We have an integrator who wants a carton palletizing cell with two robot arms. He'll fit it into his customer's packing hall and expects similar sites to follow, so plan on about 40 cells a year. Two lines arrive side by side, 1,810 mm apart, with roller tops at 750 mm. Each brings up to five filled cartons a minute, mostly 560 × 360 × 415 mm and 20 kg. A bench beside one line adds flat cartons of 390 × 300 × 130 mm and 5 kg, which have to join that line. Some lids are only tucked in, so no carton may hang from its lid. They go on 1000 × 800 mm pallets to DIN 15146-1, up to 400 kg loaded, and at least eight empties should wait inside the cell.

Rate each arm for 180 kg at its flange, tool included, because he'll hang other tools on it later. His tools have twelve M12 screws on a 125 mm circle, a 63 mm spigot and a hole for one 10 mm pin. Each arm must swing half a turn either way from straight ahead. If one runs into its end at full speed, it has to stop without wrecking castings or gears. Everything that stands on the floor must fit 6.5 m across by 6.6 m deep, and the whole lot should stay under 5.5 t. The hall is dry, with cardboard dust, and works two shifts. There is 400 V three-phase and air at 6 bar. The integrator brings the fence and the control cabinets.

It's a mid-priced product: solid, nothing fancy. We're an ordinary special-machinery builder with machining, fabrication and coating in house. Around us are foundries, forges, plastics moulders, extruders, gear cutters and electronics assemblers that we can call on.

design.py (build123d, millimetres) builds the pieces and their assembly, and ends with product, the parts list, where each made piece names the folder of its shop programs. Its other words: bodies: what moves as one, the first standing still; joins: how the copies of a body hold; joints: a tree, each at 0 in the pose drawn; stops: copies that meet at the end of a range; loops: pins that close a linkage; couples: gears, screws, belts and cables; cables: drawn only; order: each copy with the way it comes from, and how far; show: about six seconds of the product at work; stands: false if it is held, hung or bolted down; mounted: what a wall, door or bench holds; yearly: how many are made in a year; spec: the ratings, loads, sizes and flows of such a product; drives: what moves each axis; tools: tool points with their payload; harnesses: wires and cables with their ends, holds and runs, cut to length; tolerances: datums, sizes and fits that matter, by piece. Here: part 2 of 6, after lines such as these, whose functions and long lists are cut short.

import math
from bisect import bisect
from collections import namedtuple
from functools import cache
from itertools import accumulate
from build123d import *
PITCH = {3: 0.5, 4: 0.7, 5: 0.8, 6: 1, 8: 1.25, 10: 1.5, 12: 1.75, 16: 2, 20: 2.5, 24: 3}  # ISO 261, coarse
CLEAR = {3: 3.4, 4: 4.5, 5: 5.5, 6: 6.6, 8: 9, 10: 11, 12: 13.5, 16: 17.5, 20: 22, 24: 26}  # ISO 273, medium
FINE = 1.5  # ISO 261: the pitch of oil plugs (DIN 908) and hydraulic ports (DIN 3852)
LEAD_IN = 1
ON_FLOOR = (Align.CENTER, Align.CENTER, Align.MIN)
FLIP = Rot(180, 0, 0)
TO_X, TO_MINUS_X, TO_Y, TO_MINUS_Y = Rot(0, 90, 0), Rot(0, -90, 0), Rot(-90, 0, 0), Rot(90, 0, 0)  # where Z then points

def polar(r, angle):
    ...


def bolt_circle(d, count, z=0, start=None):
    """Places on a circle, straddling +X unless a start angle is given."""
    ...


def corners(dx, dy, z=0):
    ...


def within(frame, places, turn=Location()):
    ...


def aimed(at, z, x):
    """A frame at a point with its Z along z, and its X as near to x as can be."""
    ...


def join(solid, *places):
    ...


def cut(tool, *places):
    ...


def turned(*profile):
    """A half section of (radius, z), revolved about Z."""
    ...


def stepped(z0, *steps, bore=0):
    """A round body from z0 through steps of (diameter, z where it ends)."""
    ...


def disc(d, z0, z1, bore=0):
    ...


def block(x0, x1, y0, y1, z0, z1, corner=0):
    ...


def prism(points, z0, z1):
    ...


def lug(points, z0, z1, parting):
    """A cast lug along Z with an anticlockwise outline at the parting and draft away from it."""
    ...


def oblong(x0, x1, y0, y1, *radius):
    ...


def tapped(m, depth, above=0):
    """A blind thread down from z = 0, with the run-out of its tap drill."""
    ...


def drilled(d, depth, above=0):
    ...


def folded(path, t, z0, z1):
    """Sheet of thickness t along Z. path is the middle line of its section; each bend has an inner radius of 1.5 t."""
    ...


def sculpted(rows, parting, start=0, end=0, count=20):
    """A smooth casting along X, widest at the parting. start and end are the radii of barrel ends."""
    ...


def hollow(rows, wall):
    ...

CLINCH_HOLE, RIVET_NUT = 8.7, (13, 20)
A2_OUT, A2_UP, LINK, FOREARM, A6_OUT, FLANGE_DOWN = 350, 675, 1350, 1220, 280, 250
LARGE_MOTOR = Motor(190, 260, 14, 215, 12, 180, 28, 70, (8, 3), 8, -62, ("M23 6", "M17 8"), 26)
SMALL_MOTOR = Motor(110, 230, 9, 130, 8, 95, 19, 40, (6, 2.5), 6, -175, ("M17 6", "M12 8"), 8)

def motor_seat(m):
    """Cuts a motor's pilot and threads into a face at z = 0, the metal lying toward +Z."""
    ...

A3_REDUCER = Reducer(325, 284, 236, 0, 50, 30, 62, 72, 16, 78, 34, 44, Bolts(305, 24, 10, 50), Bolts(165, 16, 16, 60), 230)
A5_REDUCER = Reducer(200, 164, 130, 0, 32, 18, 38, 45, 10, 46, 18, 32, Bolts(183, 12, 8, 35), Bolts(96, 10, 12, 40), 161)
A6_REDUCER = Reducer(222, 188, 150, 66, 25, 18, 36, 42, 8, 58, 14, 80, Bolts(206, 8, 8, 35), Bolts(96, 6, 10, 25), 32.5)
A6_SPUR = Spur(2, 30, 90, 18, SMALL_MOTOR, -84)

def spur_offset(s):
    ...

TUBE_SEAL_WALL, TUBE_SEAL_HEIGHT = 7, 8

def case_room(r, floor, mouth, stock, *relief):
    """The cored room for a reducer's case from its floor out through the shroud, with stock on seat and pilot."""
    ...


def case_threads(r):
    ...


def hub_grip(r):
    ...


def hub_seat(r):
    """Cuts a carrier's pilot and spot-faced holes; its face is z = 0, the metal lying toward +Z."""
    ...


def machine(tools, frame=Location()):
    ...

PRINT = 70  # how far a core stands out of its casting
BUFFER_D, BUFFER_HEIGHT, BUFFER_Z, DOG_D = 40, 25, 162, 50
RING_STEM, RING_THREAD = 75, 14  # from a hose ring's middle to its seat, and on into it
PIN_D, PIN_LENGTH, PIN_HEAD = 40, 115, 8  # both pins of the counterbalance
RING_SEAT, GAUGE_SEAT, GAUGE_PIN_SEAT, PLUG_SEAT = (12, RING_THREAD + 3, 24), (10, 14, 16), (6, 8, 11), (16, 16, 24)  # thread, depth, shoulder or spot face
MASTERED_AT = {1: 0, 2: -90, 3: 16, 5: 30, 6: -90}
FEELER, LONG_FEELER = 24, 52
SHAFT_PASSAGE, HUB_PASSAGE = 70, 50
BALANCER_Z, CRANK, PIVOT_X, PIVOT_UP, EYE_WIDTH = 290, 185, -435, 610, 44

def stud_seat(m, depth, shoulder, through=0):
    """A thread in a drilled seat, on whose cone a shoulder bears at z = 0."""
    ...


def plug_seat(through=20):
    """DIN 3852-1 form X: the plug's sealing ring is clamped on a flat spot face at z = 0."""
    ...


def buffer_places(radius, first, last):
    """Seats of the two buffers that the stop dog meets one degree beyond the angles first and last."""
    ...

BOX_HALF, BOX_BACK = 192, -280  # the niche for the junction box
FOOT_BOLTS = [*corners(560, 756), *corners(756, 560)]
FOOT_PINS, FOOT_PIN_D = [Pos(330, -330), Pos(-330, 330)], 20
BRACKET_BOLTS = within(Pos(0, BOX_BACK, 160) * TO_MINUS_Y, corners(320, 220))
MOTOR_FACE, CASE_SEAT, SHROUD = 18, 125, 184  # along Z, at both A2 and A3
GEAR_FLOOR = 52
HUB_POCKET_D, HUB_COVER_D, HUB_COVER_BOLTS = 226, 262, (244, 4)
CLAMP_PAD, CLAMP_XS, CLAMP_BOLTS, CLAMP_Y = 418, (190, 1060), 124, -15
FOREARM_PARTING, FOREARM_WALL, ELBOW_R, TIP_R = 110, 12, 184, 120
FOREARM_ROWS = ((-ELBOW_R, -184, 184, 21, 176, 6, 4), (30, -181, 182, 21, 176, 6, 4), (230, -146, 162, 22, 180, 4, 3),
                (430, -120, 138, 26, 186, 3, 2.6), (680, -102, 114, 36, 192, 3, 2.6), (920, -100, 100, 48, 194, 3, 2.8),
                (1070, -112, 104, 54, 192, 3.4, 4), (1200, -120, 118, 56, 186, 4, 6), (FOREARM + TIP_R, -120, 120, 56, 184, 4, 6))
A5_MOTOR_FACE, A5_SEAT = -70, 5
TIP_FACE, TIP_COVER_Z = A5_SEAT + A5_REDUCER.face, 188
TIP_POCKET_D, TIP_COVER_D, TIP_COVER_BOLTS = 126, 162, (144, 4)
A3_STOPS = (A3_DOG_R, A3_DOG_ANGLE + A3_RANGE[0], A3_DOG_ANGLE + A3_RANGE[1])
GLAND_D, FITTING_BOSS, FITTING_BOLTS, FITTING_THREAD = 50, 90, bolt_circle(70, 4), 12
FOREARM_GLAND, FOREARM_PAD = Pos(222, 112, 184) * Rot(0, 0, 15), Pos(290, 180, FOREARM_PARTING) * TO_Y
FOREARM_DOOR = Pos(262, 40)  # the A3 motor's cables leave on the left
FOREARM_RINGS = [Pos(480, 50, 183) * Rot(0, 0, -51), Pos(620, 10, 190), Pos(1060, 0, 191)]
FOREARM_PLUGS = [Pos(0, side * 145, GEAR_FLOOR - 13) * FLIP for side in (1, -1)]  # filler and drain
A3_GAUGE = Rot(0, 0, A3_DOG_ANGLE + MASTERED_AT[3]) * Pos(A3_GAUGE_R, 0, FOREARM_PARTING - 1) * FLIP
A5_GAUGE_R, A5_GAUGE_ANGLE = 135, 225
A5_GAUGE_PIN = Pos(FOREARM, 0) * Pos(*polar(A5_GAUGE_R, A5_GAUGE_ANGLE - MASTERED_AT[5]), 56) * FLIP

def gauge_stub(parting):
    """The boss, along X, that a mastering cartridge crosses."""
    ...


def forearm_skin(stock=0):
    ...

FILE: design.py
def forearm_rooms(stock=0):
    tip_floor = TIP_FACE + hub_grip(A5_REDUCER) + 2
    with BuildPart() as inside:
        join(sculpted(hollow(((95, -173, 177, 21, 177, 5, 3.6), *FOREARM_ROWS[2:-2], (1160, -117, 114, 58, 186, 3.6, 4)), FOREARM_WALL), FOREARM_PARTING + 4))
        cut(disc(2 * ELBOW_R - 6, 0, SHROUD))
        join(disc(2 * TIP_R - 44, tip_floor, TIP_COVER_Z - 28), Pos(FOREARM, 0))
        join(disc(TIP_POCKET_D, tip_floor, TIP_COVER_Z + PRINT), Pos(FOREARM, 0))
        join(disc(GLAND_D - 2 * stock, -60, PRINT), FOREARM_GLAND)
        join(disc(56, -PRINT, FOREARM_PARTING), FOREARM_DOOR)
    return [inside.part, Pos(0, 0, CASE_SEAT) * case_room(A3_REDUCER, GEAR_FLOOR - CASE_SEAT, SHROUD - CASE_SEAT + PRINT, stock, (A3_REDUCER.d + 10, -36))]


def make_forearm():
    with BuildPart() as forearm:
        add(forearm_skin())
        machine(forearm_rooms())
        machine(case_threads(A3_REDUCER), Pos(0, 0, CASE_SEAT))
        machine(motor_seat(LARGE_MOTOR), Pos(0, 0, MOTOR_FACE))
        machine(hub_seat(A5_REDUCER), Pos(FOREARM, 0, TIP_FACE))
        cut(disc(SHAFT_PASSAGE, MOTOR_FACE, GEAR_FLOOR))
        cut(stepped(TIP_FACE, (HUB_PASSAGE, TIP_COVER_Z), (TIP_COVER_D + 12, TIP_COVER_Z + 10)), Pos(FOREARM, 0))
        cut(tapped(6, 12), *within(Pos(FOREARM, 0), bolt_circle(*TIP_COVER_BOLTS, TIP_COVER_Z)))
        cut(stud_seat(*RING_SEAT), *FOREARM_RINGS)
        cut(tapped(5, FITTING_THREAD), *within(FOREARM_GLAND, FITTING_BOLTS))
        cut(tapped(10, 18), *buffer_places(*A3_STOPS))
        cut(plug_seat(), *FOREARM_PLUGS)
        cut(stud_seat(*GAUGE_SEAT, FEELER), A3_GAUGE)
        cut(stud_seat(*GAUGE_PIN_SEAT), A5_GAUGE_PIN)
    return forearm.part


# ---------------------------------------------------------------- Wrist housing: origin on A5, X forward, Y left; parted at y = 0

TOOL_FLANGE_HEIGHT = 24
A6_SEAT = TOOL_FLANGE_HEIGHT + A6_REDUCER.face - FLANGE_DOWN
WRIST_DECK, WRIST_SKIRT, WRIST_DRUM_R, WRIST_LOBE_R = A6_SEAT - A6_SPUR.motor_z, A6_SEAT - 14, 130, 82
A6_FRAME = Pos(A6_OUT, 0, A6_SEAT) * FLIP
A6_MOTOR = Pos(A6_OUT, spur_offset(A6_SPUR), WRIST_DECK) * Rot(0, 0, -90) * FLIP
WRIST_BARREL = [(0, -92), (94, -92), (101, -84), (104, -30), (116, -18), (120, 0), (118, 38), (0, 38)]  # radius, Z
WRIST_NECK = ((-20, -112, 60, -80, 14, 4, 5), (70, -152, 40, -86, 14, 4, 5), (140, -186, -50, -96, 14, 4, 5), (200, -194, -106, -108, 14, 4, 5), (250, -194, -110, -112, 14, 4, 5))
WRIST_POCKET = [(42, -122, 6), (146, -172, 8), (146, -72, 8), (122, -42, 6), (96, -88, 30)]
WRIST_RECESS_D, WRIST_DECK_BACK = 166, 80
WRIST_RING = Pos(A6_OUT, -112, WRIST_DECK) * Rot(0, 0, 70)
# Filler and drain of A5, then of A6, which is filled to over its spur gears; the wrist is tipped until the drain is lowest
WRIST_PLUGS = [*((TO_MINUS_Y * Rot(0, 0, angle) * Pos(r, 0, -34) * TO_X, r - 72) for angle, r in ((90, 102), (270, 112))),
               (Pos(A6_OUT + 68, 0, WRIST_DECK - 1), 24), (Pos(A6_OUT + WRIST_DRUM_R - 3, 0, WRIST_DECK - 36) * TO_X, 40)]
A5_GAUGE, A6_GAUGE = TO_MINUS_Y * Rot(0, 0, A5_GAUGE_ANGLE) * Pos(A5_GAUGE_R, 0, -1) * FLIP, Pos(A6_OUT + 142, 0, -180)


def wrist_housing_skin(stock=0):
    offset = spur_offset(A6_SPUR)
    flank = math.degrees(math.asin((WRIST_DRUM_R - WRIST_LOBE_R) / offset))
    (x0, y0), (x1, y1) = polar(WRIST_DRUM_R, flank), polar(WRIST_LOBE_R, flank)
    with BuildPart() as skin:
        with BuildSketch(Plane((A6_OUT, 0, WRIST_SKIRT - stock))):
            with BuildLine():
                ThreePointArc((-x0, y0), (0, -WRIST_DRUM_R), (x0, y0))
                ThreePointArc((-x1, offset + y1), (0, offset + WRIST_LOBE_R), (x1, offset + y1))
                Line((x0, y0), (x1, offset + y1))
                Line((-x0, y0), (-x1, offset + y1))
            make_face()
        extrude(amount=WRIST_DECK - WRIST_SKIRT + 22)
        add(TO_MINUS_Y * lug(oblong(100, 450, WRIST_SKIRT - 20, WRIST_DECK + 10), -210, 140, 0), mode=Mode.INTERSECT)
        join(turned(*WRIST_BARREL), TO_MINUS_Y)
        join(sculpted(WRIST_NECK, 0, count=12), TO_MINUS_Y)
        join(gauge_stub(-1), A5_GAUGE)
        join(gauge_stub(7), A6_GAUGE)
    return skin.part


def wrist_housing_rooms(stock=0):
    a5_gears = Pos(0, 0, A5_SEAT) * case_room(A5_REDUCER, A5_MOTOR_FACE + 22 - A5_SEAT, 33 + PRINT, stock)
    recess = disc(WRIST_RECESS_D - 2 * stock, -92 - PRINT, A5_MOTOR_FACE - stock)
    with BuildPart() as a6_gears:
        join(case_room(A6_REDUCER, A6_SPUR.motor_z + 21, 14 + PRINT, stock), A6_FRAME)
        join(disc(SHAFT_PASSAGE + 4, 18, 54), A6_MOTOR)
    with BuildPart() as lobe:
        join(disc(2 * WRIST_LOBE_R - 24, 64, WRIST_DECK - WRIST_SKIRT + PRINT), A6_MOTOR)
        cut(disc(2 * WRIST_DRUM_R - 6, -PRINT, 2 * PRINT), A6_FRAME)
    return [*(TO_MINUS_Y * room for room in (a5_gears, recess, prism(WRIST_POCKET, -58, 50))), a6_gears.part, lobe.part]


def make_wrist_housing():
    with BuildPart() as wrist:
        add(wrist_housing_skin())
        machine(wrist_housing_rooms())
        cut(block(-WRIST_DECK_BACK, 150, -150, 220, 0, 30), Pos(A6_OUT, 0, WRIST_DECK))
        machine(case_threads(A5_REDUCER), TO_MINUS_Y * Pos(0, 0, A5_SEAT))
        machine(case_threads(A6_REDUCER), A6_FRAME)
        machine(motor_seat(SMALL_MOTOR), TO_MINUS_Y * Pos(0, 0, A5_MOTOR_FACE))
        machine(motor_seat(SMALL_MOTOR), A6_MOTOR)
        cut(disc(HUB_PASSAGE, A5_MOTOR_FACE, 0), TO_MINUS_Y)
        cut(disc(SHAFT_PASSAGE, 0, 30), A6_MOTOR)
        cut(drilled(A6_REDUCER.bore + 2 * TUBE_SEAL_WALL, 30), Pos(A6_OUT, 0, WRIST_DECK))
        cut(tapped(12, RING_THREAD + 3), WRIST_RING)
        machine([at * plug_seat(depth) for at, depth in WRIST_PLUGS])
        cut(stud_seat(*GAUGE_SEAT, FEELER), A5_GAUGE, A6_GAUGE)
    return wrist.part


# ================================================================ Arm: covers, flange and fittings

COVER_T, HEAD_COVER_GLAND = 3, Pos(-48, 63) * Rot(0, 0, -39)


def round_cover(d, bolts, *glands):
    with BuildPart() as cover:
        Cylinder(d / 2, COVER_T, align=ON_FLOOR)
        with Locations(bolt_circle(*bolts)):
            Hole(CLEAR[6] / 2)
        for at in glands:
            cut(disc(GLAND_D, 0, COVER_T), at)
    return cover.part


def make_shoulder_cover():
    return round_cover(HUB_COVER_D, HUB_COVER_BOLTS)


def make_elbow_cover():
    return round_cover(HUB_COVER_D, HUB_COVER_BOLTS, HEAD_COVER_GLAND)


def make_wrist_cover():
    return round_cover(TIP_COVER_D, TIP_COVER_BOLTS)


TOOL_FLANGE_D, TOOL_BOLTS, TOOL_PILOT, TOOL_PIN_D = 160, (125, 12), 63, 10
TOOL_PIN, TOOL_PIN_SEATED, TOOL_FLANGE_RIM, TOOL_COUNTERBORE = Pos(TOOL_BOLTS[0] / 2, 0), 14, 4, 18
A6_GAUGE_PIN = Rot(0, 0, MASTERED_AT[6] - 90) * Pos(TOOL_FLANGE_D / 2 - 1, 0, TOOL_FLANGE_HEIGHT / 2) * TO_X


def make_tool_flange():
    """The A6 carrier's face is z = 0."""
    r, top, bore, hub = TOOL_FLANGE_D / 2, TOOL_FLANGE_HEIGHT, TOOL_PILOT / 2, A6_REDUCER.hub / 2
    with BuildPart() as flange:
        join(turned((bore, 0), (hub, 0), (hub, -TOOL_FLANGE_RIM), (r, -TOOL_FLANGE_RIM), (r, top - 1), (r - 1, top), (bore + 1, top), (bore, top - 1)))
        with Locations(bolt_circle(*A6_REDUCER.hub_bolts[:2], top)):
            CounterBoreHole(CLEAR[A6_REDUCER.hub_bolts.m] / 2, TOOL_COUNTERBORE / 2, top - hub_grip(A6_REDUCER))
        cut(disc(12, 0, top), *bolt_circle(*TOOL_BOLTS))
        cut(disc(TOOL_PIN_D, 0, top), TOOL_PIN)
        cut(stud_seat(*GAUGE_PIN_SEAT), A6_GAUGE_PIN)
    return flange.part


def make_locating_pin(d, seated, length):
    """Ground to a press fit at its lower end, and to a slip fit at its upper end."""
    tight, free = d / 2 + 0.02, d / 2 - 0.02
    return turned((0, 0), (tight - 0.6, 0), (tight, 2), (tight, seated), (free, seated), (free, length - 2), (free - 0.6, length), (0, length))


def make_diamond_pin(d, seated, length):
    """Its free end is relieved, and locates along Y only."""
    with BuildPart() as pin:
        add(make_locating_pin(d, seated, length))
        cut(prism([(0.1 * d, d / 2), (0.35 * d, 0), (0.1 * d, -d / 2), (d, -d / 2), (d, d / 2)], seated + 1, length), Location(), Rot(0, 0, 180))
    return pin.part


def make_buffer():
    r = BUFFER_D / 2
    return turned((0, -15), (5, -15), (5, 0), (r, 0), (r, BUFFER_HEIGHT - 6), (r - 5, BUFFER_HEIGHT), (0, BUFFER_HEIGHT))


def make_oil_plug():
    """DIN 908, M16 x 1.5, with a magnet."""
    with BuildPart() as plug:
        join(stepped(-12, (16, 0), (22, 4)))
        with BuildSketch(Plane.XY.offset(4)):
            RegularPolygon(4, 6, major_radius=False)
        extrude(amount=-7, mode=Mode.SUBTRACT)
    return plug.part


def make_gauge_cartridge(feeler):
    """Its sprung feeler is drawn lifted; the mastering probe screws on in place of the cap and pushes it down."""
    return stepped(-feeler, (4, 6 - feeler), (8, -12), (10, 0), (16, 10), (14, 16))


def make_gauge_pin(length):
    m, depth, d = GAUGE_PIN_SEAT
    with BuildPart() as pin:
        join(stepped(2 - depth, (m, 0), (d, length)))
        fillet(pin.edges().sort_by(Axis.Z)[-1], 3)
    return pin.part


HOSE_D, THIN_HOSE_D, BUNDLE_D, COIL_BUNDLE_D, HOSE_CLAMP_HEIGHT, RING_SPACER = 76, 57, 36, 13, 54, 110
FITTING_MOUTH, ELBOW_HOSE_D, FITTING_BORE, ELBOW_BEND, ELBOW_ANGLE = Pos(0, 0, 24), 49, 32, 45, 45
ELBOW_MOUTH = Pos(ELBOW_BEND, 0, 4) * Rot(0, ELBOW_ANGLE, 0) * Pos(-ELBOW_BEND, 0, 20)
FITTING_FLANGE, ELBOW_SPIGOT, RING_NUT = (82, 6), 14, (62, 8)  # the straight fitting is screwed to the forearm, the elbow has a nut behind its cover


def stem_ring(bore, width, m):
    """A hinged ring, its axis along X, on a stem that screws in at z = 0."""
    with BuildPart() as ring:
        join(stepped(-RING_THREAD + (12 - m), (m, 0), (2 * m, RING_STEM)))
        join(disc(bore + 2 * m - 4, -width / 2, width / 2), Pos(0, 0, RING_STEM) * TO_X)
        cut(disc(bore, -width, width), Pos(0, 0, RING_STEM) * TO_X)
    return ring.part


def make_hose_ring():
    return stem_ring(HOSE_D, 40, 12)


def make_thin_hose_ring():
    return stem_ring(THIN_HOSE_D, 36, 12)


def make_coil_ring():
    return stem_ring(COIL_BUNDLE_D, 20, 8)

def make_cable_ring():
    return stem_ring(BUNDLE_D, 20, 8)


def make_hose_clamp():
    with BuildPart() as clamp:
        join(block(-20, 20, -CLAMP_BOLTS / 2 - 12, CLAMP_BOLTS / 2 + 12, 0, HOSE_CLAMP_HEIGHT + 4, 5))
        join(disc(HOSE_D + 20, -20, 20), Pos(0, 0, HOSE_CLAMP_HEIGHT) * TO_X)
        cut(disc(HOSE_D, -20, 20), Pos(0, 0, HOSE_CLAMP_HEIGHT) * TO_X)
        with GridLocations(1, CLAMP_BOLTS, 1, 2):
            Hole(CLEAR[8] / 2)
    return clamp.part


def make_gland():
    return stepped(-10, (GLAND_D, 0), (GLAND_D + 14, 16), bore=BUNDLE_D)


def fitting_ends(mouth, spigot, flange):
    join(stepped(-spigot, (GLAND_D, 0), flange, bore=FITTING_BORE))
    join(disc(ELBOW_HOSE_D + 10, -20, 12, bore=FITTING_BORE), mouth)
    cut(disc(ELBOW_HOSE_D, -14, 12), mouth)


def make_hose_fitting():
    with BuildPart() as fitting:
        fitting_ends(FITTING_MOUTH, 6, FITTING_FLANGE)
        cut(disc(CLEAR[5], 0, FITTING_FLANGE[1]), *FITTING_BOLTS)
    return fitting.part


def make_hose_elbow():
    with BuildPart() as elbow:
        with BuildSketch(Plane.XY.offset(4)):
            Circle(FITTING_BORE / 2 + 6)
            Circle(FITTING_BORE / 2, mode=Mode.SUBTRACT)
        revolve(axis=Axis((ELBOW_BEND, 0, 4), (0, 1, 0)), revolution_arc=ELBOW_ANGLE)
        fitting_ends(ELBOW_MOUTH, ELBOW_SPIGOT, (RING_NUT[0], 4))
    return elbow.part


def make_ring_nut():
    with BuildPart() as nut:
        join(disc(RING_NUT[0], 0, RING_NUT[1], bore=GLAND_D))
        cut(disc(5, 0, RING_NUT[1]), *bolt_circle(RING_NUT[0], 6))
    return nut.part


def make_standoff(m, length, stud_length):
    """Hexagon spacer with a stud below z = 0 and a thread in its top."""
    with BuildPart() as standoff:
        with BuildSketch():
            RegularPolygon(0.85 * m, 6, major_radius=False)
        extrude(amount=length)
        join(disc(m, -stud_length, 0))
        cut(drilled(m, 2 * m), Pos(0, 0, length))
    return standoff.part


# ================================================================ Arm: counterbalance
# Z runs from the pivot toward the crank. The oil on the rod's side stands at 90 bar with the link arm upright and at 160 bar
# with it laid forward

BARREL_D, BARREL_BORE, ROD_D, CAP_THREAD = 90, 70, 36, 76
EYE_R, EYE_REACH, EYE_BORE, EYE_STUD = 47, 80, 50, 30
CAP_BACK, BARREL_START, BARREL_END, CAP_DEPTH, BARREL_CONE = 100, 115, 420, 22, 7
HEAD_START, HEAD_END, HEAD_SPAN, HEAD_WIDTH, GALLERY_Z, ACCUMULATOR_OUT = 410, 470, 260, 104, 437, 106
PISTON_START, PISTON_THREAD, PISTON_LENGTH = 150, 32, 46
ROD_SHOULDER, GUIDE_BORE = PISTON_START + PISTON_THREAD, ROD_D + 0.06
O_RING, O_RING_GROOVE = (32, 2.5), (ROD_SHOULDER + 4, ROD_SHOULDER + 7.4)  # shuts the way through the piston's thread
BALANCER_SHUT = round(math.hypot(A2_OUT - PIVOT_X, A2_UP - PIVOT_UP) - CRANK) - 1
RELIEF, OIL_ROOM_D, HEAD_BEVEL, PIN_HEAD_D, PIN_PLAY, ACCUMULATOR_THREAD = (20, 6), 56, 32, 76, 0.04, 18
PISTON_GROOVE, WEAR_GROOVE = (BARREL_BORE - 10, PISTON_START + 6, PISTON_START + 14), (BARREL_BORE - 3, PISTON_START + 24, PISTON_START + 39.2)
# The bronze gland guides the rod on its oil side. Its bolted cover shuts the seal's groove and holds the wiper: diameter, from, to
ROD_GLAND, ROD_SEAL, WIPER, GLAND_O_RING = (92, 447, 488), (46, 471, 479), (44, 482, 486), (52, 456, 459.4)
GLAND_BOLTS, COVER_BORE = bolt_circle(74, 4, ROD_GLAND[2]), ROD_D + 0.2
BREATHER = Pos(29, 0, CAP_BACK) * FLIP  # for the room behind the piston
# DIN 3852-1 form X: each port has a milled spot face for its stud's seal
PORT_SUNK, PORT_DEPTH, GALLERY_FACE_D, ACCUMULATOR_FACE_D = 1, 33, 24, 40
GALLERY_MOUTHS = [Pos(0, 0, GALLERY_Z) * turn * Pos(0, 0, HEAD_SPAN / 2 - PORT_SUNK) for turn in (TO_X, TO_MINUS_X)]
ACCUMULATOR_PORTS = [Pos(side * ACCUMULATOR_OUT, 0, HEAD_START + PORT_SUNK) * FLIP for side in (1, -1)]
ROD_CONES, ROD_CONE_ANGLE = (2, 6), 20  # lead the O-ring on at the piston's end, and the seal and the wiper at the eye's
ROD_TIPS = [round(ROD_D - 2 * length * math.tan(math.radians(ROD_CONE_ANGLE)), 1) for length in ROD_CONES]


def make_balancer_eye():
    """Its bore lies along Z, its shank along X."""
    with BuildPart() as eye:
        with BuildSketch():
            Circle(EYE_R)
            Rectangle(EYE_REACH, 50, align=(Align.MIN, Align.CENTER))
            fillet(vertices().filter_by_position(Axis.X, 10, EYE_R), 12)
        extrude(amount=EYE_WIDTH / 2, both=True)
        Hole(EYE_BORE / 2)
        cut(tapped(24, EYE_STUD + 5), Pos(EYE_REACH, 0) * TO_X)
    return eye.part


def make_eye_bearing():
    return disc(EYE_BORE + 0.06, -EYE_WIDTH / 2, EYE_WIDTH / 2, bore=PIN_D)


def make_balancer_pin():
    r, head, bore = (PIN_D - PIN_PLAY) / 2, PIN_HEAD_D / 2, CLEAR[10] / 2
    return turned((bore, -PIN_LENGTH), (r - 1, -PIN_LENGTH), (r, 1 - PIN_LENGTH), (r, 0), (head, 0), (head, PIN_HEAD - 2), (head - 2, PIN_HEAD), (bore, PIN_HEAD))


def make_balancer_cap():
    """A thin nut locks the eye on its stud, square to the accumulators."""
    with BuildPart() as cap:
        join(stepped(EYE_REACH - EYE_STUD, (24, CAP_BACK - RELIEF[1]), (RELIEF[0], CAP_BACK), (BARREL_D, BARREL_START),
                     (CAP_THREAD - 3, BARREL_START + 4), (CAP_THREAD, BARREL_START + CAP_DEPTH - 4)))
        cut(stepped(-40, (5 - PITCH[5], -8), (5, 0)), BREATHER)
    return cap.part


def make_breather():
    return stepped(-5, (5, 0), (9, 3), (7, 10))


def make_balancer_barrel():
    with BuildPart() as barrel:
        join(disc(BARREL_D, BARREL_START, BARREL_END, bore=BARREL_BORE))
        cut(disc(CAP_THREAD, BARREL_START, BARREL_START + CAP_DEPTH))
        cut(turned((0, 0), (BARREL_BORE / 2 + 1.9, 0), (BARREL_BORE / 2, BARREL_CONE), (0, BARREL_CONE)), Pos(0, 0, BARREL_START + CAP_DEPTH))  # leads the seal in
    return barrel.part


def make_balancer_head():
    with BuildPart() as head:
        join(block(-HEAD_SPAN / 2, HEAD_SPAN / 2, -HEAD_WIDTH / 2, HEAD_WIDTH / 2, HEAD_START, HEAD_END))
        chamfer(head.edges().filter_by(Axis.Z), HEAD_BEVEL)
        cut(stepped(HEAD_START, (BARREL_D + 0.4, BARREL_END), (OIL_ROOM_D, HEAD_END)))
        cut(turned((0, -LEAD_IN), (OIL_ROOM_D / 2, -LEAD_IN), (OIL_ROOM_D / 2 + LEAD_IN, 0), (0, 0)), Pos(0, 0, HEAD_END))
        cut(tapped(8, 15), *within(Pos(0, 0, HEAD_END - ROD_GLAND[2]), GLAND_BOLTS))
        cut(stepped(-HEAD_SPAN / 2, (12 - FINE, -13), (12, 0), (GALLERY_FACE_D, PORT_SUNK)), *GALLERY_MOUTHS)
        cut(stepped(-PORT_DEPTH, (ACCUMULATOR_THREAD - FINE, -18), (ACCUMULATOR_THREAD, 0), (ACCUMULATOR_FACE_D, PORT_SUNK)), *ACCUMULATOR_PORTS)
    return head.part


def make_rod_gland():
    (d, start, end), (root, z0, z1), (seal, floor, face) = ROD_GLAND, GLAND_O_RING, ROD_SEAL
    with BuildPart() as gland:
        join(stepped(start, (OIL_ROOM_D - 0.06, z0), (root, z1), (OIL_ROOM_D - 0.06, HEAD_END), (d, face), bore=GUIDE_BORE))
        cut(turned((0, floor), (seal / 2, floor), (seal / 2, face - 2), (seal / 2 + 0.5, face), (0, face)))
        cut(drilled(CLEAR[8], end - HEAD_END), *GLAND_BOLTS)
    return gland.part


def make_gland_cover():
    d, _, end = ROD_GLAND
    with BuildPart() as cover:
        join(disc(d, ROD_SEAL[2], end, bore=COVER_BORE))
        cut(disc(*WIPER))
        cut(drilled(CLEAR[8], end - HEAD_END), *GLAND_BOLTS)
    return cover.part


def make_piston_rod():
    outer = BALANCER_SHUT - EYE_REACH
    with BuildPart() as rod:
        join(stepped(PISTON_START + 2, (24, ROD_SHOULDER - RELIEF[1]), (RELIEF[0], ROD_SHOULDER), (ROD_D, O_RING_GROOVE[0]), (O_RING[0], O_RING_GROOVE[1]),
                     (ROD_D, outer), (RELIEF[0], outer + RELIEF[1]), (24, outer + EYE_STUD)))
        for shoulder, length, tip in zip((Pos(0, 0, ROD_SHOULDER), Pos(0, 0, outer) * FLIP), ROD_CONES, ROD_TIPS):
            cut(turned((tip / 2, 0), (ROD_D / 2, 0), (ROD_D / 2, length)), shoulder)
    return rod.part


def make_piston():
    d, (root, z0, z1), top, r = BARREL_BORE - 0.6, PISTON_GROOVE, PISTON_START + PISTON_LENGTH, GUIDE_BORE / 2
    with BuildPart() as piston:
        join(stepped(PISTON_START, (d, z0), (root, z1), (d, WEAR_GROOVE[1]), WEAR_GROOVE[::2], (d, top), bore=24))
        cut(turned((0, ROD_SHOULDER), (r, ROD_SHOULDER), (r, top - 3), (r + LEAD_IN, top), (0, top)))
    return piston.part


def make_o_ring(bore, cord):
    with BuildPart() as ring:
        Torus((bore + cord) / 2, cord / 2)
    return ring.part


def make_wear_ring():
    root, z0, z1 = WEAR_GROOVE
    with BuildPart() as ring:
        join(disc(BARREL_BORE - 0.06, z0 + 0.1, z1 - 0.1, bore=root))
        cut(block(0, BARREL_BORE, -1, 1, z0, z1))
    return ring.part


def make_piston_seal():
    root, z0, z1 = PISTON_GROOVE
    return disc(BARREL_BORE, z0 + 1, z1 - 1, bore=root - 1.6)


def make_rod_seal():
    return disc(ROD_SEAL[0], ROD_SEAL[1] + 1, ROD_SEAL[2], bore=ROD_D - 1.6)


def make_rod_wiper():
    return disc(*WIPER, bore=ROD_D - 1)


def make_accumulator():
    with BuildPart() as vessel:
        join(disc(112, 30, 185))
        fillet(vessel.edges().filter_by(GeomType.CIRCLE), 36)
        join(stepped(-15, (ACCUMULATOR_THREAD, 0), (38, 100), (58, 198), (30, 216)))
        cut(stepped(-15, (8, 50), (92, 165)))
    return vessel.part


def make_pressure_gauge():
    return stepped(-10, (12, 0), (17, 6), (44, 28))


def make_filling_valve():
    return stepped(-10, (12, 0), (19, 8), (14, 22))


# ================================================================ Arm: junction box

BOX_T, BOX_FOOT, BOX_BROW = 3, (-508, 9), (-410, 322)  # y, z of the sloping plate's edges
BOX_SLOPE = math.dist(BOX_FOOT, BOX_BROW)
BOX_LEAN = math.degrees(math.atan2(BOX_BROW[0] - BOX_FOOT[0], BOX_BROW[1] - BOX_FOOT[1]))
CONNECTOR_PLATE = Pos(0, *BOX_FOOT) * Rot(90 - BOX_LEAN, 0, 0)
POWER_SOCKETS, ROUND_SOCKETS = [Pos(-132, 234), Pos(0, 234)], [Pos(-78, 150), Pos(66, 150)]
POWER_SOCKET_BOLTS, ROUND_SOCKET_BOLTS = corners(32, 130), [Pos(0, 20), Pos(0, -20)]  # size 24B: 4 x M4 on 130 x 32, cut-out 112 x 35
SOCKET_BOLTS = [at * bolt for sockets, bolts in ((POWER_SOCKETS, POWER_SOCKET_BOLTS), (ROUND_SOCKETS, ROUND_SOCKET_BOLTS)) for at in sockets for bolt in bolts]
BOX_SCREWS = [Pos(side * (BOX_HALF - 3), -385, z) * turn for side, turn in ((1, TO_X), (-1, TO_MINUS_X)) for z in (90, 270)]
SOCKET_BACK = 18
CODING_PINS = [[Pos(side * hand * 13, side * 46) for side in (-1, 1)] for hand in (1, -1)]  # X30-1 and X30-2 have them on opposite diagonals, so neither takes the other's plug
BOX_Z, BOX_GAP, GASKET_T = (25, 307), 5, 7  # under the plate lies a welded box, whose rim presses into a foam gasket
BOX_ROOM = 0.5  # each side, between the box and the plate's wings, which their screws pull in
BOX_SIDE, CLINCH_SEATS = BOX_HALF - 3 - BOX_T - BOX_ROOM, [at * Pos(0, 0, -BOX_ROOM) for at in BOX_SCREWS]
BOX_WALL = Pos(0, BOX_BACK - BOX_T, 0) * TO_MINUS_Y
BOX_GLAND, BOARD_AT, EARTH_AT = BOX_WALL * Pos(0, 80), BOX_WALL * Pos(50, 235), BOX_WALL * Pos(-110, 70)
BOARD_SIZE, BOARD_HOLES, BOARD_STANDOFF = (160, 90, 1.6), [*corners(148, 78), Pos(0, 39), Pos(0, -39)], 10


def make_connector_plate():
    """The sloping face is z = 0, with Y running up it."""
    half, mid = BOX_HALF - 3 - BOX_T / 2, -BOX_T / 2
    top = Vector(BOX_SLOPE, mid) + Vector(*polar(148, BOX_LEAN - 90))
    sideways = aimed((0, 0, 0), (1, 0, 0), (0, 1, 0))
    with BuildPart() as plate:
        join(folded([(-half, -220), (-half, mid), (half, mid), (half, -220)], BOX_T, -400, 0), TO_MINUS_Y)
        wing = [(0, 5), (0, -22), (58, -205), (BOX_SLOPE + 34, -116), (BOX_SLOPE + 4, -22), (BOX_SLOPE - 7, -22), (BOX_SLOPE - 7, 5)]
        add(sideways * prism(wing, -200, 200), mode=Mode.INTERSECT)
        join(folded([(BOX_SLOPE - 40, mid), (BOX_SLOPE, mid), (top.X, top.Y)], BOX_T, 9 - half, half - 9), sideways)
        cut(block(-17.5, 17.5, -56, 56, -BOX_T, 0, 3), *POWER_SOCKETS)
        cut(drilled(23, BOX_T), *ROUND_SOCKETS)
        cut(drilled(CLEAR[4], BOX_T), *SOCKET_BOLTS)
        cut(drilled(CLEAR[6], BOX_T + 1, 1), *within(CONNECTOR_PLATE.inverse(), BOX_SCREWS))
    return plate.part


def make_box_bracket():
    half, back = BOX_SIDE - BOX_T / 2, BOX_BACK - BOX_T / 2
    with BuildPart() as bracket:
        join(folded([(-half, BOX_FOOT[0]), (-half, back), (half, back), (half, BOX_FOOT[0])], BOX_T, *BOX_Z))
        split(bisect_by=Plane(CONNECTOR_PLATE).offset(-BOX_T - BOX_GAP), keep=Keep.BOTTOM)
        cut(drilled(CLEAR[8], 0, BOX_T), *BRACKET_BOLTS)
        cut(drilled(GLAND_D, BOX_T), BOX_GLAND)
        cut(drilled(3, BOX_T), *within(BOARD_AT, BOARD_HOLES))
        cut(drilled(CLINCH_HOLE, 2 * BOX_T), *CLINCH_SEATS)
    return bracket.part


def box_end(top):
    """A level plate whose front edge lies in the plane of the rim."""
    half, lean = BOX_SIDE, math.radians(BOX_LEAN)
    front = BOX_FOOT[0] + (top - BOX_FOOT[1]) * math.tan(lean) + (BOX_T + BOX_GAP) / math.cos(lean)
    return prism([(-half, front), (half, front), (half, BOX_BACK, 2.5 * BOX_T), (-half, BOX_BACK, 2.5 * BOX_T)], top - BOX_T, top)


def make_box_roof():
    return box_end(BOX_Z[1] + BOX_T)


def make_box_floor():
    return box_end(BOX_Z[0])


def make_box_gasket():
    half, low, high = BOX_SIDE, 12, BOX_SLOPE - 6
    with BuildPart() as gasket:
        join(block(-half, half, low, high, -BOX_T - GASKET_T, -BOX_T))
        cut(block(12 - half, half - 12, low + 12, high - 12, -BOX_T - GASKET_T, -BOX_T, 3))
    return gasket.part


def make_earth_stud():
    return stepped(0, (14, 4), (8, 22))


def make_power_socket(pins, bushes):
    """Heavy-duty bulkhead housing, size 24B, with its insert, locking levers, and coding pins and bushes."""
    with BuildPart() as socket:
        join(block(-21.7, 21.7, -70, 70, 0, 5, 4))
        join(block(-21, 21, -60, 60, 0, 29, 4))
        join(block(-17, 17, -55, 55, -SOCKET_BACK, 0, 3))
        join(block(-26, 26, -6, 6, 14, 34, 2), Pos(0, 54), Pos(0, -54))
        cut(block(-17, 17, -50, 50, 20, 45, 2))
        join(disc(4, 20, 32), *pins)
        join(disc(6, 20, 26, bore=4.2), *bushes)
        cut(disc(CLEAR[4], 0, 5), *POWER_SOCKET_BOLTS)
    return socket.part


def flange_socket(bore):
    with BuildPart() as socket:
        with BuildSketch():
            SlotOverall(52, 28, rotation=90)
        extrude(amount=5)
        join(stepped(-SOCKET_BACK, (22, 0), (26, 28)))
        cut(bore)
        cut(disc(CLEAR[4], 0, 5), *ROUND_SOCKET_BOLTS)
    return socket.part


def make_data_socket():
    return flange_socket(disc(20, 14, 28))


def make_air_inlet():
    return flange_socket(disc(5, -SOCKET_BACK, 28))


def make_resolver_board():
    with BuildPart() as board:
        Box(*BOARD_SIZE, align=ON_FLOOR)
        with Locations(BOARD_HOLES):
            Hole(1.6)
    return board.part


def make_board_standoff():
    with BuildPart() as standoff:
        join(stepped(-BOX_T, (3, 0), (5.5, BOARD_STANDOFF)))
        cut(drilled(3, 7), Pos(0, 0, BOARD_STANDOFF))
    return standoff.part


# ================================================================ Pedestal

PEDESTAL_HEIGHT, PEDESTAL_FLOOR_D, PEDESTAL_FLOOR_T, PEDESTAL_TOP_D, PEDESTAL_TOP_T = 300, 1224, 20, 1120, 23  # the top is faced after welding
PEDESTAL_OPENING, PEDESTAL_WALL_R, RIM_HEIGHT, RIM_T, RIM_ARC = 440, 532, 100, 4, 179.9
LIFTING_HOLES = (40, 570)  # diameter, and radius of their circle
ANCHORS = [Pos(*polar(575, quarter + side * 15), PEDESTAL_FLOOR_T) for quarter in range(0, 360, 90) for side in (-1, 1)]


def make_pedestal_floor():
    with BuildPart() as plate:
        Cylinder(PEDESTAL_FLOOR_D / 2, PEDESTAL_FLOOR_T, align=ON_FLOOR)
        Hole(PEDESTAL_WALL_R - 80)
        with Locations(ANCHORS):
            Hole(CLEAR[16] / 2)
        with PolarLocations(LIFTING_HOLES[1], 4):
            Hole(LIFTING_HOLES[0] / 2)
    return plate.part


def make_pedestal_rim():
    with BuildPart() as rim:
        with BuildSketch(Plane.XZ):
            with Locations((PEDESTAL_FLOOR_D / 2, 0)):
                Rectangle(RIM_T, RIM_HEIGHT, align=Align.MIN)
        revolve(axis=Axis.Z, revolution_arc=RIM_ARC)
    return rim.part


def make_pedestal_wall():
    """A quarter of the twelve-sided wall."""
    flat = PEDESTAL_WALL_R * math.cos(math.radians(15))
    path = [(flat, 0.5), *(polar(PEDESTAL_WALL_R, angle) for angle in (15, 45, 75)), (0.5, flat)]
    return folded(path, 8, PEDESTAL_FLOOR_T, PEDESTAL_HEIGHT - PEDESTAL_TOP_T)


def make_pedestal_top():
    with BuildPart() as plate:
        join(disc(PEDESTAL_TOP_D, -PEDESTAL_TOP_T, 0, bore=PEDESTAL_OPENING))
        cut(drilled(24, PEDESTAL_TOP_T), *FOOT_BOLTS)
        cut(drilled(FOOT_PIN_D, PEDESTAL_TOP_T), *FOOT_PINS)
    return plate.part


def make_anchor(m, grip):
    """What stands over the floor of a chemical anchor, with washer and nut."""
    with BuildPart() as anchor:
        join(stepped(-grip, (m, 0), (2 * m - 2, 3), (m, 1.75 * m)))
        with BuildSketch(Plane.XY.offset(3)):
            RegularPolygon(0.75 * m, 6, major_radius=False)
        extrude(amount=m - 2)
    return anchor.part


# ================================================================ Gripper
# The tool flange's face is z = 0 and the fork opens toward +X. Upright plates are drawn flat, as (x, height).
# Both frames are screwed together on milled edges, and a peel shim under each carriage takes up what is left

ADAPTER_T, DECK_T, CHEEK_T, WEB_T, SHIM_T = 20, 12, 8, 10, 1
ADAPTER_D, ADAPTER_BORE, ADAPTER_SPIGOT = 200, 52, (TOOL_PILOT - 0.06, 6)
DECK_UNDER = -ADAPTER_T - DECK_T
DECK_PINS = [Pos(-85, 0), Pos(85, 0)]
GRIP_BACK, DECK_END, CHEEK_END, CHEEK_HALF, CARTON_SIDE = -255, 290, 366, 232, -180
FORK_NOSE, FORK_END, FORK_TOP, FORK_BEAM = 62, 660, -6, -148
FORK_STROKE, FORK_OPEN = 360, {"right": 280, "left": 360}  # the fork's pieces are drawn as they stand on the right
TINE_TOP, TINE, TINE_TIP, TINE_COUNT, TINE_BAR, TINE_SCREWS = -777, 12, 192, 9, (60, 20), (602, 634)
ROLLER_PITCH = 62.5  # the tines pass between the conveyor's rollers
RAIL_LENGTH, RAIL_SIZE, GUIDE_HEIGHT, RAIL_Z, RAIL_X = 580, 15, 28, -132, 358  # ISO 12090 profile rail, size 15
RAIL_HOLES = [Pos(x, 0) for x in (-270, -150, -90, 30, 150, 270)]
CARRIAGE_XS, CARRIAGE_BOLTS, BETWEEN_HOLES = (185, 335), corners(26, 26), (-210, 90)
FORK_HALF, FORK_BACK = CHEEK_HALF + CHEEK_T + SHIM_T + GUIDE_HEIGHT, FORK_END - DECK_T
TINE_YS = [(k - (TINE_COUNT - 1) / 2) * ROLLER_PITCH for k in range(TINE_COUNT)]
CHEEK_SCREWS = [*(Pos(x, DECK_UNDER + DECK_T / 2) for x in (-240, -105, 35, 175)), *(Pos(CARTON_SIDE - WEB_T / 2, z) for z in (-185, -375, -565))]
LEG_SCREWS = [*(Pos(x, FORK_TOP - WEB_T / 2) for x in (490, 620)), *(Pos(FORK_END - DECK_T / 2, z) for z in (-35, -130, -405, -680, -750))]
# The tines' moment, 220 N m in a 1 g lift, goes into each leg by two dowels. An M8 between them draws the leg on, and four M6 tie the bar to the fork's back
# The dowel holes are drilled and reamed through leg and bar together, once the fork is screwed up; bar and legs then stay a set
TINE_BAR_END = Pos(FORK_BACK - TINE_BAR[0] / 2, TINE_TOP + TINE_BAR[1] / 2)
DOWEL, DOWEL_DEPTH, BAR_THREAD, BAR_DOWELS = (8, 20), 14, 19, [TINE_BAR_END * Pos(x, 0) for x in (-21, 21)]
BAR_TIES = [Pos(FORK_BACK, k * ROLLER_PITCH, TINE_BAR_END.position.Y) * TO_X for k in (-3.5, -1.5, 1.5, 3.5)]
CAP_EDGE, CAP_LIP, CAP_LIP_T = 470, 22, 4
CAP_LIP_AT, CAP_LIP_SCREWS = aimed((CAP_EDGE, 0, FORK_TOP), (-1, 0, 0), (0, -1, 0)), [Pos(y, -WEB_T / 2) for y in (-236, 0, 236)]
FORK_CYLINDER_AT, FORK_CYLINDER_LENGTH = Pos(-220, 130, DECK_UNDER - 32), 454
CYLINDER_FEET = [Rot(0, 0, 180), Pos(FORK_CYLINDER_LENGTH, 0)]  # ISO 15552 MS1, bore 32: M6 on a 32.5 square, 32 under the deck
FOOT_SCREWS, FOOT_SOLE_SCREWS = [Pos(0, y, 16.25) * TO_X for y in (-16.25, 16.25)], [Pos(24, y, 28) * FLIP for y in (-16, 16)]
TRAY_X, TRAY_HALF, TRAY_FLOOR, TRAY_T, PRESS_PLATE_T, PAD_T, DRIVER_WAY = (-140, 124), 228, -305, 4, 6, 25, 150
# The hold-down hangs on two arms that reach through the back plate's slots. It clamps cartons from 121 to 441 high
PRESS_STROKE, PRESS_ARM_YS, PRESS_ARM, PRESS_XS = 320, (-150, 150), (12, 60), (-100, 85)
PRESS_SPOTS = [Pos(x, y) for x in PRESS_XS for y in PRESS_ARM_YS]
PRESS_CYLINDER_AT = aimed((CARTON_SIDE - WEB_T, 0, TRAY_FLOOR + TRAY_T + PRESS_ARM[1] / 2), (-1, 0, 0), (0, 0, -1))  # X runs down the stroke
SLIDER_HALF, SLIDER_TOP, SLIDER_BOLTS, PRESS_CAP, PRESS_LUG_T = 55, 53, corners(40, 40), 40, 11
PRESS_CAPS = [Pos(-SLIDER_HALF - PRESS_CAP / 2, 0), Pos(PRESS_STROKE + SLIDER_HALF + PRESS_CAP / 2, 0)]
PRESS_CYLINDER_BOLTS = [cap * Pos(0, y, PRESS_LUG_T) for cap in PRESS_CAPS for y in (-38, 38)]
YOKE_BOLTS = corners(36, PRESS_ARM_YS[1] - PRESS_ARM_YS[0])
SHORT_CYLINDER_BOLTS, SHORT_CYLINDER_LENGTH, SHORT_STROKE, SHORT_ROD_OUT = bolt_circle(46, 2, start=45), 94, 50, 37  # ISO 21287, bore 32
VALVES_AT, VALVE_BOLTS = Pos(-215, -60, DECK_UNDER), [Pos(0, 65), Pos(0, -65)]
SENSOR_THREAD, SENSOR_NOSE, SENSOR_LEAD = (12, 1), 6, Pos(0, 0, 35)  # IEC 60947-5-2, M12 x 1
CARTON_SENSOR = Pos(CARTON_SIDE - WEB_T, -100, -715) * TO_MINUS_X
COIL_R, COIL_RING = 72, Pos(20, -92, DECK_UNDER) * FLIP  # the spiral that takes up the turns of A6


def lightening(d, first, step, count):
    """A row of round holes through the piece."""
    with Locations([(first[0] + k * step[0], first[1] + k * step[1]) for k in range(count)]):
        Hole(d / 2)


def edge_threads(screws, half, frame=Location(), hole=None):
    """Taps both edges of a plate for the screws of the side plates; frame is where the plate lies in the gripper."""
    cut(hole or tapped(5, 14), *(frame.inverse() * TO_MINUS_Y * at * side * Pos(0, 0, half) for at in screws for side in (Location(), FLIP)))


def make_gripper_adapter():
    r, bore, pilot, top = ADAPTER_D / 2, ADAPTER_BORE / 2, ADAPTER_SPIGOT[0] / 2, ADAPTER_SPIGOT[1]
    with BuildPart() as adapter:
        join(turned((bore, -ADAPTER_T), (r, -ADAPTER_T), (r, -2), (r - 2, 0), (pilot, 0), (pilot, top - 1), (pilot - 1, top), (bore, top)))
        cut(drilled(CLEAR[12], ADAPTER_T), *bolt_circle(*TOOL_BOLTS))
        cut(drilled(TOOL_PIN_D + 0.05, ADAPTER_T), TOOL_PIN)
        cut(drilled(TOOL_PIN_D, ADAPTER_T), *DECK_PINS)
    return adapter.part


def make_gripper_deck():
    with BuildPart() as deck:
        join(block(GRIP_BACK, DECK_END, -CHEEK_HALF, CHEEK_HALF, 0, DECK_T))
        Hole(GLAND_D / 2)
        with Locations(bolt_circle(*TOOL_BOLTS)):
            Hole(CLEAR[12] / 2)
        with Locations(within(VALVES_AT, VALVE_BOLTS)):
            Hole(CLEAR[8] / 2)
        cut(disc(TOOL_PIN_D, 0, DECK_T), *DECK_PINS)
        cut(drilled(6, 20), *(Pos(0, 0, -DECK_UNDER) * FORK_CYLINDER_AT * foot * at for foot in CYLINDER_FEET for at in FOOT_SOLE_SCREWS))
        cut(disc(8, 0, DECK_T), Pos(COIL_RING.position.X, COIL_RING.position.Y))
        edge_threads(CHEEK_SCREWS[:4], CHEEK_HALF, Pos(0, 0, DECK_UNDER))
        for x in (145, 235):
            lightening(60, (x, -170), (0, 100), 3)
        for y in (-185, 185):
            lightening(44, (-200, y), (85, 0), 4)
    return deck.part


def make_gripper_cheek():
    top = -ADAPTER_T
    rim = [(GRIP_BACK, top, 4), (GRIP_BACK, -640, 4), (CARTON_SIDE, -640), (CARTON_SIDE, -156, 60), (CHEEK_END, -156, 6), (CHEEK_END, -62, 6), (200, top)]
    with BuildPart() as cheek:
        join(prism(rim, 0, CHEEK_T))
        lightening(46, (-211, -76), (70, 0), 6)
        lightening(36, (-218, -150), (0, -64), 8)
        cut(disc(CLEAR[4], 0, CHEEK_T), *(Pos(x, RAIL_Z) * at for x in CARRIAGE_XS for at in CARRIAGE_BOLTS))
        cut(disc(CLEAR[5], 0, CHEEK_T), *CHEEK_SCREWS)
    return cheek.part


BACK_PLATE_AT, FORK_BACK_AT = (aimed((x, 0, 0), (1, 0, 0), (0, 1, 0)) for x in (CARTON_SIDE - WEB_T, FORK_BACK))


def make_back_plate():
    with BuildPart() as plate:
        join(block(-CHEEK_HALF, CHEEK_HALF, -748, -170, 0, WEB_T))
        with BuildSketch():
            with Locations([(y, PRESS_CYLINDER_AT.position.Z - PRESS_STROKE / 2) for y in PRESS_ARM_YS]):
                SlotCenterToCenter(PRESS_STROKE + PRESS_ARM[1], PRESS_ARM[0] + 4, rotation=90)
        extrude(amount=WEB_T, mode=Mode.SUBTRACT)
        cut(drilled(6, PRESS_LUG_T + WEB_T), *within(BACK_PLATE_AT.inverse() * PRESS_CYLINDER_AT, PRESS_CYLINDER_BOLTS))
        cut(drilled(SENSOR_THREAD[0], WEB_T), BACK_PLATE_AT.inverse() * CARTON_SENSOR)
        edge_threads(CHEEK_SCREWS[4:], CHEEK_HALF, BACK_PLATE_AT)
    return plate.part


def make_press_arm():
    (t, high), root, low = PRESS_ARM, CARTON_SIDE - WEB_T - SLIDER_TOP, TRAY_FLOOR + TRAY_T
    with BuildPart() as arm:
        join(prism([(root, low), (TRAY_X[1] - 14, low), (TRAY_X[1] - 14, low + 28, 6), (TRAY_X[0], low + high, 20), (root, low + high)], -t / 2, t / 2))
        cut(tapped(6, 17), *(Pos(x, low) * TO_MINUS_Y for x in PRESS_XS), *(Pos(root, low + high / 2 + at.position.X) * TO_MINUS_X for at in YOKE_BOLTS[::2]))
    return arm.part


def make_press_yoke():
    (t, high), half = PRESS_ARM, PRESS_ARM_YS[1] + 10
    with BuildPart() as yoke:
        join(block(-high / 2, high / 2, -half, half, 0, t))
        with Locations(SLIDER_BOLTS + YOKE_BOLTS):
            Hole(CLEAR[6] / 2)
    return yoke.part


def make_press_tray():
    half, floor, top = TRAY_HALF - TRAY_T / 2, TRAY_FLOOR + TRAY_T / 2, -150
    with BuildPart() as tray:
        join(folded([(-half, top), (-half, floor), (half, floor), (half, top)], TRAY_T, *TRAY_X), aimed((0, 0, 0), (1, 0, 0), (0, 1, 0)))
        cut(block(TRAY_X[0] + 32, TRAY_X[1] - 32, TRAY_FLOOR + 95, 0, -300, 300, 8), TO_MINUS_Y)
        for x, d in ((0, 32), (42, 32), (80, 20), (112, 14)):
            cut(disc(d, -300, 300), *(Pos(sum(TRAY_X) / 2 + offset, 0, TRAY_FLOOR + 66) * TO_Y for offset in {x, -x}))
        cut(disc(DRIVER_WAY, TRAY_FLOOR, 0))
        cut(disc(CLEAR[6], TRAY_FLOOR, 0), *PRESS_SPOTS)
    return tray.part


def press_layer(t, hole):
    """The opening lets a driver through to the flange's screws"""
    with BuildPart() as plate:
        join(block(*TRAY_X, -260, 260, -t, 0, 6))
        cut(drilled(DRIVER_WAY, t))
        cut(drilled(hole, t), *PRESS_SPOTS)
    return plate.part


def make_press_plate():
    return press_layer(PRESS_PLATE_T, CLEAR[6])


def make_press_pad():
    return press_layer(PAD_T, 26)


def make_fork_leg():
    inner, foot = FORK_END - 92, TINE_TOP
    rim = [(FORK_NOSE, -62, 6), (FORK_NOSE, FORK_BEAM, 6), (inner, FORK_BEAM, 90), (inner, foot + 70, 40), (inner - 16, foot, 4),
           (FORK_END, foot, 4), (FORK_END, FORK_TOP, 4), (460, FORK_TOP), (440, -44, 20)]
    with BuildPart() as leg:
        join(prism(rim, 0, CHEEK_T))
        lightening(38, (118, -94), (152, 0), 2)
        lightening(42, (338, -92), (69, 0), 5)
        lightening(44, (614, -162), (0, -70), 8)
        cut(disc(4, 0, CHEEK_T), *within(Pos(RAIL_X, RAIL_Z), RAIL_HOLES))
        cut(disc(CLEAR[5], 0, CHEEK_T), *LEG_SCREWS)
        cut(disc(CLEAR[8], 0, CHEEK_T), TINE_BAR_END)
        cut(disc(DOWEL[0], 0, CHEEK_T), *BAR_DOWELS)
    return leg.part

def make_fork_back():
    rod = FORK_CYLINDER_AT.position
    with BuildPart() as back:
        join(block(-FORK_HALF, FORK_HALF, TINE_TOP, FORK_TOP, 0, DECK_T))
        cut(block(42 - FORK_HALF, FORK_HALF - 42, TINE_TOP + 120, FORK_BEAM - 10, 0, DECK_T, 55))
        cut(disc(CLEAR[8], 0, DECK_T), Pos(rod.Y, rod.Z))
        cut(disc(CLEAR[6], 0, DECK_T), *within(FORK_BACK_AT.inverse(), BAR_TIES))
        edge_threads(LEG_SCREWS[2:], FORK_HALF, FORK_BACK_AT)
    return back.part


def make_fork_cap():
    with BuildPart() as cap:
        join(block(CAP_EDGE, FORK_BACK, -FORK_HALF, FORK_HALF, -WEB_T, 0))
        with BuildSketch():
            with Locations((558, 0)), GridLocations(1, 118, 1, 4):
                SlotOverall(100, 62)
        extrude(amount=-WEB_T, mode=Mode.SUBTRACT)
        edge_threads(LEG_SCREWS[:2], FORK_HALF, Pos(0, 0, FORK_TOP))
        cut(tapped(5, 14), *within(Pos(0, 0, -FORK_TOP) * CAP_LIP_AT, CAP_LIP_SCREWS))
    return cap.part


def make_cap_lip():
    with BuildPart() as lip:
        join(block(1 - FORK_HALF, FORK_HALF - 1, -WEB_T - 2, CAP_LIP, 0, CAP_LIP_T, 3))
        cut(disc(CLEAR[5], 0, CAP_LIP_T), *CAP_LIP_SCREWS)
    return lip.part


def make_tine_bar():
    with BuildPart() as bar:
        join(block(FORK_BACK - TINE_BAR[0], FORK_BACK, -FORK_HALF, FORK_HALF, 0, TINE_BAR[1]))
        with Locations([(x, y) for x in TINE_SCREWS for y in TINE_YS]):
            Hole(CLEAR[6] / 2)
        edge_threads([TINE_BAR_END], FORK_HALF, Pos(0, 0, TINE_TOP), tapped(8, BAR_THREAD))
        edge_threads(BAR_DOWELS, FORK_HALF, Pos(0, 0, TINE_TOP), drilled(DOWEL[0], DOWEL_DEPTH))
        cut(tapped(6, 15), *within(Pos(0, 0, -TINE_TOP), BAR_TIES))
    return bar.part


def make_dowel():
    """ISO 2338, m6."""
    with BuildPart() as pin:
        Cylinder(DOWEL[0] / 2, DOWEL[1], align=ON_FLOOR)
        chamfer(pin.edges().filter_by(GeomType.CIRCLE), DOWEL[0] / 10)
    return pin.part


def make_tine():
    with BuildPart() as tine:
        join(prism([(TINE_TIP, -TINE), (FORK_END, -TINE), (FORK_END, 0), (TINE_TIP + TINE, 0)], -TINE / 2, TINE / 2), TO_MINUS_Y)
        cut(drilled(6, TINE), *(Pos(x, 0) for x in TINE_SCREWS))
    return tine.part


def rail_bar(length, play=0):
    w, h = RAIL_SIZE / 2 + play, RAIL_SIZE + play
    side = [(w, 0), (w, 7), (w - 2, 8.5), (w - 2, 10), (w, 12), (w, h)]
    return aimed((0, 0, 0), (1, 0, 0), (0, 1, 0)) * prism([*side, *((-y, z) for y, z in reversed(side))], -length / 2, length / 2)


def make_guide_rail():
    with BuildPart() as rail:
        add(rail_bar(RAIL_LENGTH))
        cut(stepped(0, (CLEAR[4], 9), (7.5, RAIL_SIZE)), *RAIL_HOLES)
    return rail.part


def make_guide_carriage():
    with BuildPart() as carriage:
        join(block(-20, 20, -17, 17, 4.3, GUIDE_HEIGHT))
        join(block(-30.7, 30.7, -16.5, 16.5, 4.5, GUIDE_HEIGHT - 1))
        cut(rail_bar(70, 0.03))
        cut(disc(4, GUIDE_HEIGHT - 6, GUIDE_HEIGHT), *CARRIAGE_BOLTS)
    return carriage.part


def make_carriage_shim():
    with BuildPart() as shim:
        Box(40, 34, SHIM_T, align=ON_FLOOR)
        with Locations(CARRIAGE_BOLTS):
            Hole(CLEAR[4] / 2)
    return shim.part


# Each cylinder has a magnetic position sensor along its barrel
FORK_PORTS, FORK_SWITCH = [Pos(x, 0, -36) * FLIP for x in (FORK_CYLINDER_LENGTH - 14, 14)], Pos(52, -27, -6) * TO_MINUS_Y
PRESS_PORTS, PRESS_SWITCH = [PRESS_CAPS[0] * Pos(x, 44, 28) * TO_Y for x in (13, -13)], Pos(-SLIDER_HALF + 10, -37, 22) * TO_MINUS_Y
SHORT_PORTS, SHORT_SWITCH = [Pos(x, 0, SHORT_CYLINDER_LENGTH + 13) for x in (-11, 11)], Pos(26, 0, SHORT_CYLINDER_LENGTH)  # all at the rear
VALVE_PORTS, VALVE_INPUTS = [Pos(0, y, -62) * FLIP for y in (-63, -45, 45, 63)], [Pos(-22, y, -56) * FLIP for y in (-22, 0, 22)]
VALVE_FEEDS = [Pos(46, y, -25) * TO_X for y in (-55, -25)]  # air, and the M12 socket


def make_fork_cylinder():
    """ISO 15552, bore 32, along X."""
    length = FORK_CYLINDER_LENGTH
    with BuildPart() as barrel:
        join(block(-20, 20, -20, 20, 0, length, 8), TO_X)
        join(block(0, 40, -23, 23, -23, 23), Pos(0, 0), Pos(length - 40, 0))
        join(block(44, length - 44, -27, -19, -11, -1))
        join(drilled(12, 14), *FORK_PORTS)
        cut(stepped(36, (32, 36 + FORK_STROKE + 24), (12, length)), TO_X)
        cut(drilled(6, 16), *(foot * at for foot in CYLINDER_FEET for at in FOOT_SCREWS))
    return barrel.part


def make_cylinder_foot():
    with BuildPart() as foot:
        join(prism([(0, 8), (4, 8), (4, 28, 3), (34, 28), (34, 32), (0, 32, 6)], -23, 23), TO_MINUS_Y)
        cut(disc(CLEAR[6], -4, 4), *FOOT_SCREWS, *FOOT_SOLE_SCREWS)
    return foot.part


FORK_ROD_END = FORK_BACK - FORK_CYLINDER_AT.position.X


def make_fork_cylinder_rod():
    with BuildPart() as rod:
        join(stepped(36 + FORK_OPEN["right"], (31.9, 60 + FORK_OPEN["right"]), (11.9, FORK_ROD_END - 40), (22, FORK_ROD_END)), TO_X)
        cut(disc(8, FORK_ROD_END - 16, FORK_ROD_END), TO_X)
    return rod.part


def make_press_cylinder():
    """Rodless and guided, bore 32; it lies on z = 0, along X."""
    start, end = -SLIDER_HALF, PRESS_STROKE + SLIDER_HALF
    with BuildPart() as barrel:
        join(block(start, end, -30, 30, 0, 32))
        join(block(start, end, -18, 18, 32, 36))
        join(block(start, end, -22, 22, 36, 40))
        join(block(start + 2, end - 2, -37, -29, 17, 27))
        join(block(-PRESS_CAP / 2, PRESS_CAP / 2, -31, 31, 0, 48, 3), *PRESS_CAPS)
        join(block(-10, 10, -46, 46, 0, PRESS_LUG_T, 3), *PRESS_CAPS)
        join(drilled(12, 14), *PRESS_PORTS)
        cut(disc(32, start, end), Pos(0, 0, 19) * TO_X)
        cut(drilled(CLEAR[6], PRESS_LUG_T), *PRESS_CYLINDER_BOLTS)
    return barrel.part


def make_press_slider():
    with BuildPart() as slider:
        join(block(-SLIDER_HALF, SLIDER_HALF, -30, 30, 32.5, SLIDER_TOP))
        cut(block(-SLIDER_HALF, SLIDER_HALF, -18.05, 18.05, 32, 36))
        cut(block(-SLIDER_HALF, SLIDER_HALF, -22.05, 22.05, 35.95, 40.05))
        cut(disc(6, SLIDER_TOP - 11, SLIDER_TOP), *SLIDER_BOLTS)
    return slider.part


def make_barrel_sensor(nose):
    """Its lock nut bears on z = 0, and it looks toward -Z."""
    with BuildPart() as sensor:
        with BuildSketch():
            RegularPolygon(8.5, 6, major_radius=False)
        extrude(amount=4)
        join(disc(SENSOR_THREAD[0], -nose, SENSOR_LEAD.position.Z))
    return sensor.part


def make_short_cylinder():
    """It stands on z = 0 with its rod downward."""
    with BuildPart() as barrel:
        join(block(-23.5, 23.5, -23.5, 23.5, 0, SHORT_CYLINDER_LENGTH, 4))
        join(drilled(12, 14), *SHORT_PORTS)
        join(block(-3, 3, -4, 4, -80, 0), SHORT_SWITCH)
        cut(stepped(0, (12, 16), (32, 30 + SHORT_STROKE)))
        cut(disc(6, 0, 14), *SHORT_CYLINDER_BOLTS)
    return barrel.part


def make_short_cylinder_rod():
    with BuildPart() as rod:
        join(stepped(-SHORT_ROD_OUT, (11.9, 16 + SHORT_STROKE), (31.9, 30 + SHORT_STROKE)))
        cut(disc(8, -SHORT_ROD_OUT, 16 - SHORT_ROD_OUT))
    return rod.part


def make_valve_terminal():
    with BuildPart() as valves:
        join(block(-34, 34, -78, 78, -50, 0, 3))
        join(drilled(13, 13), *VALVE_PORTS, *VALVE_FEEDS)
        join(drilled(9, 7), *VALVE_INPUTS)
        cut(drilled(8, 16), *VALVE_BOLTS)
    return valves.part
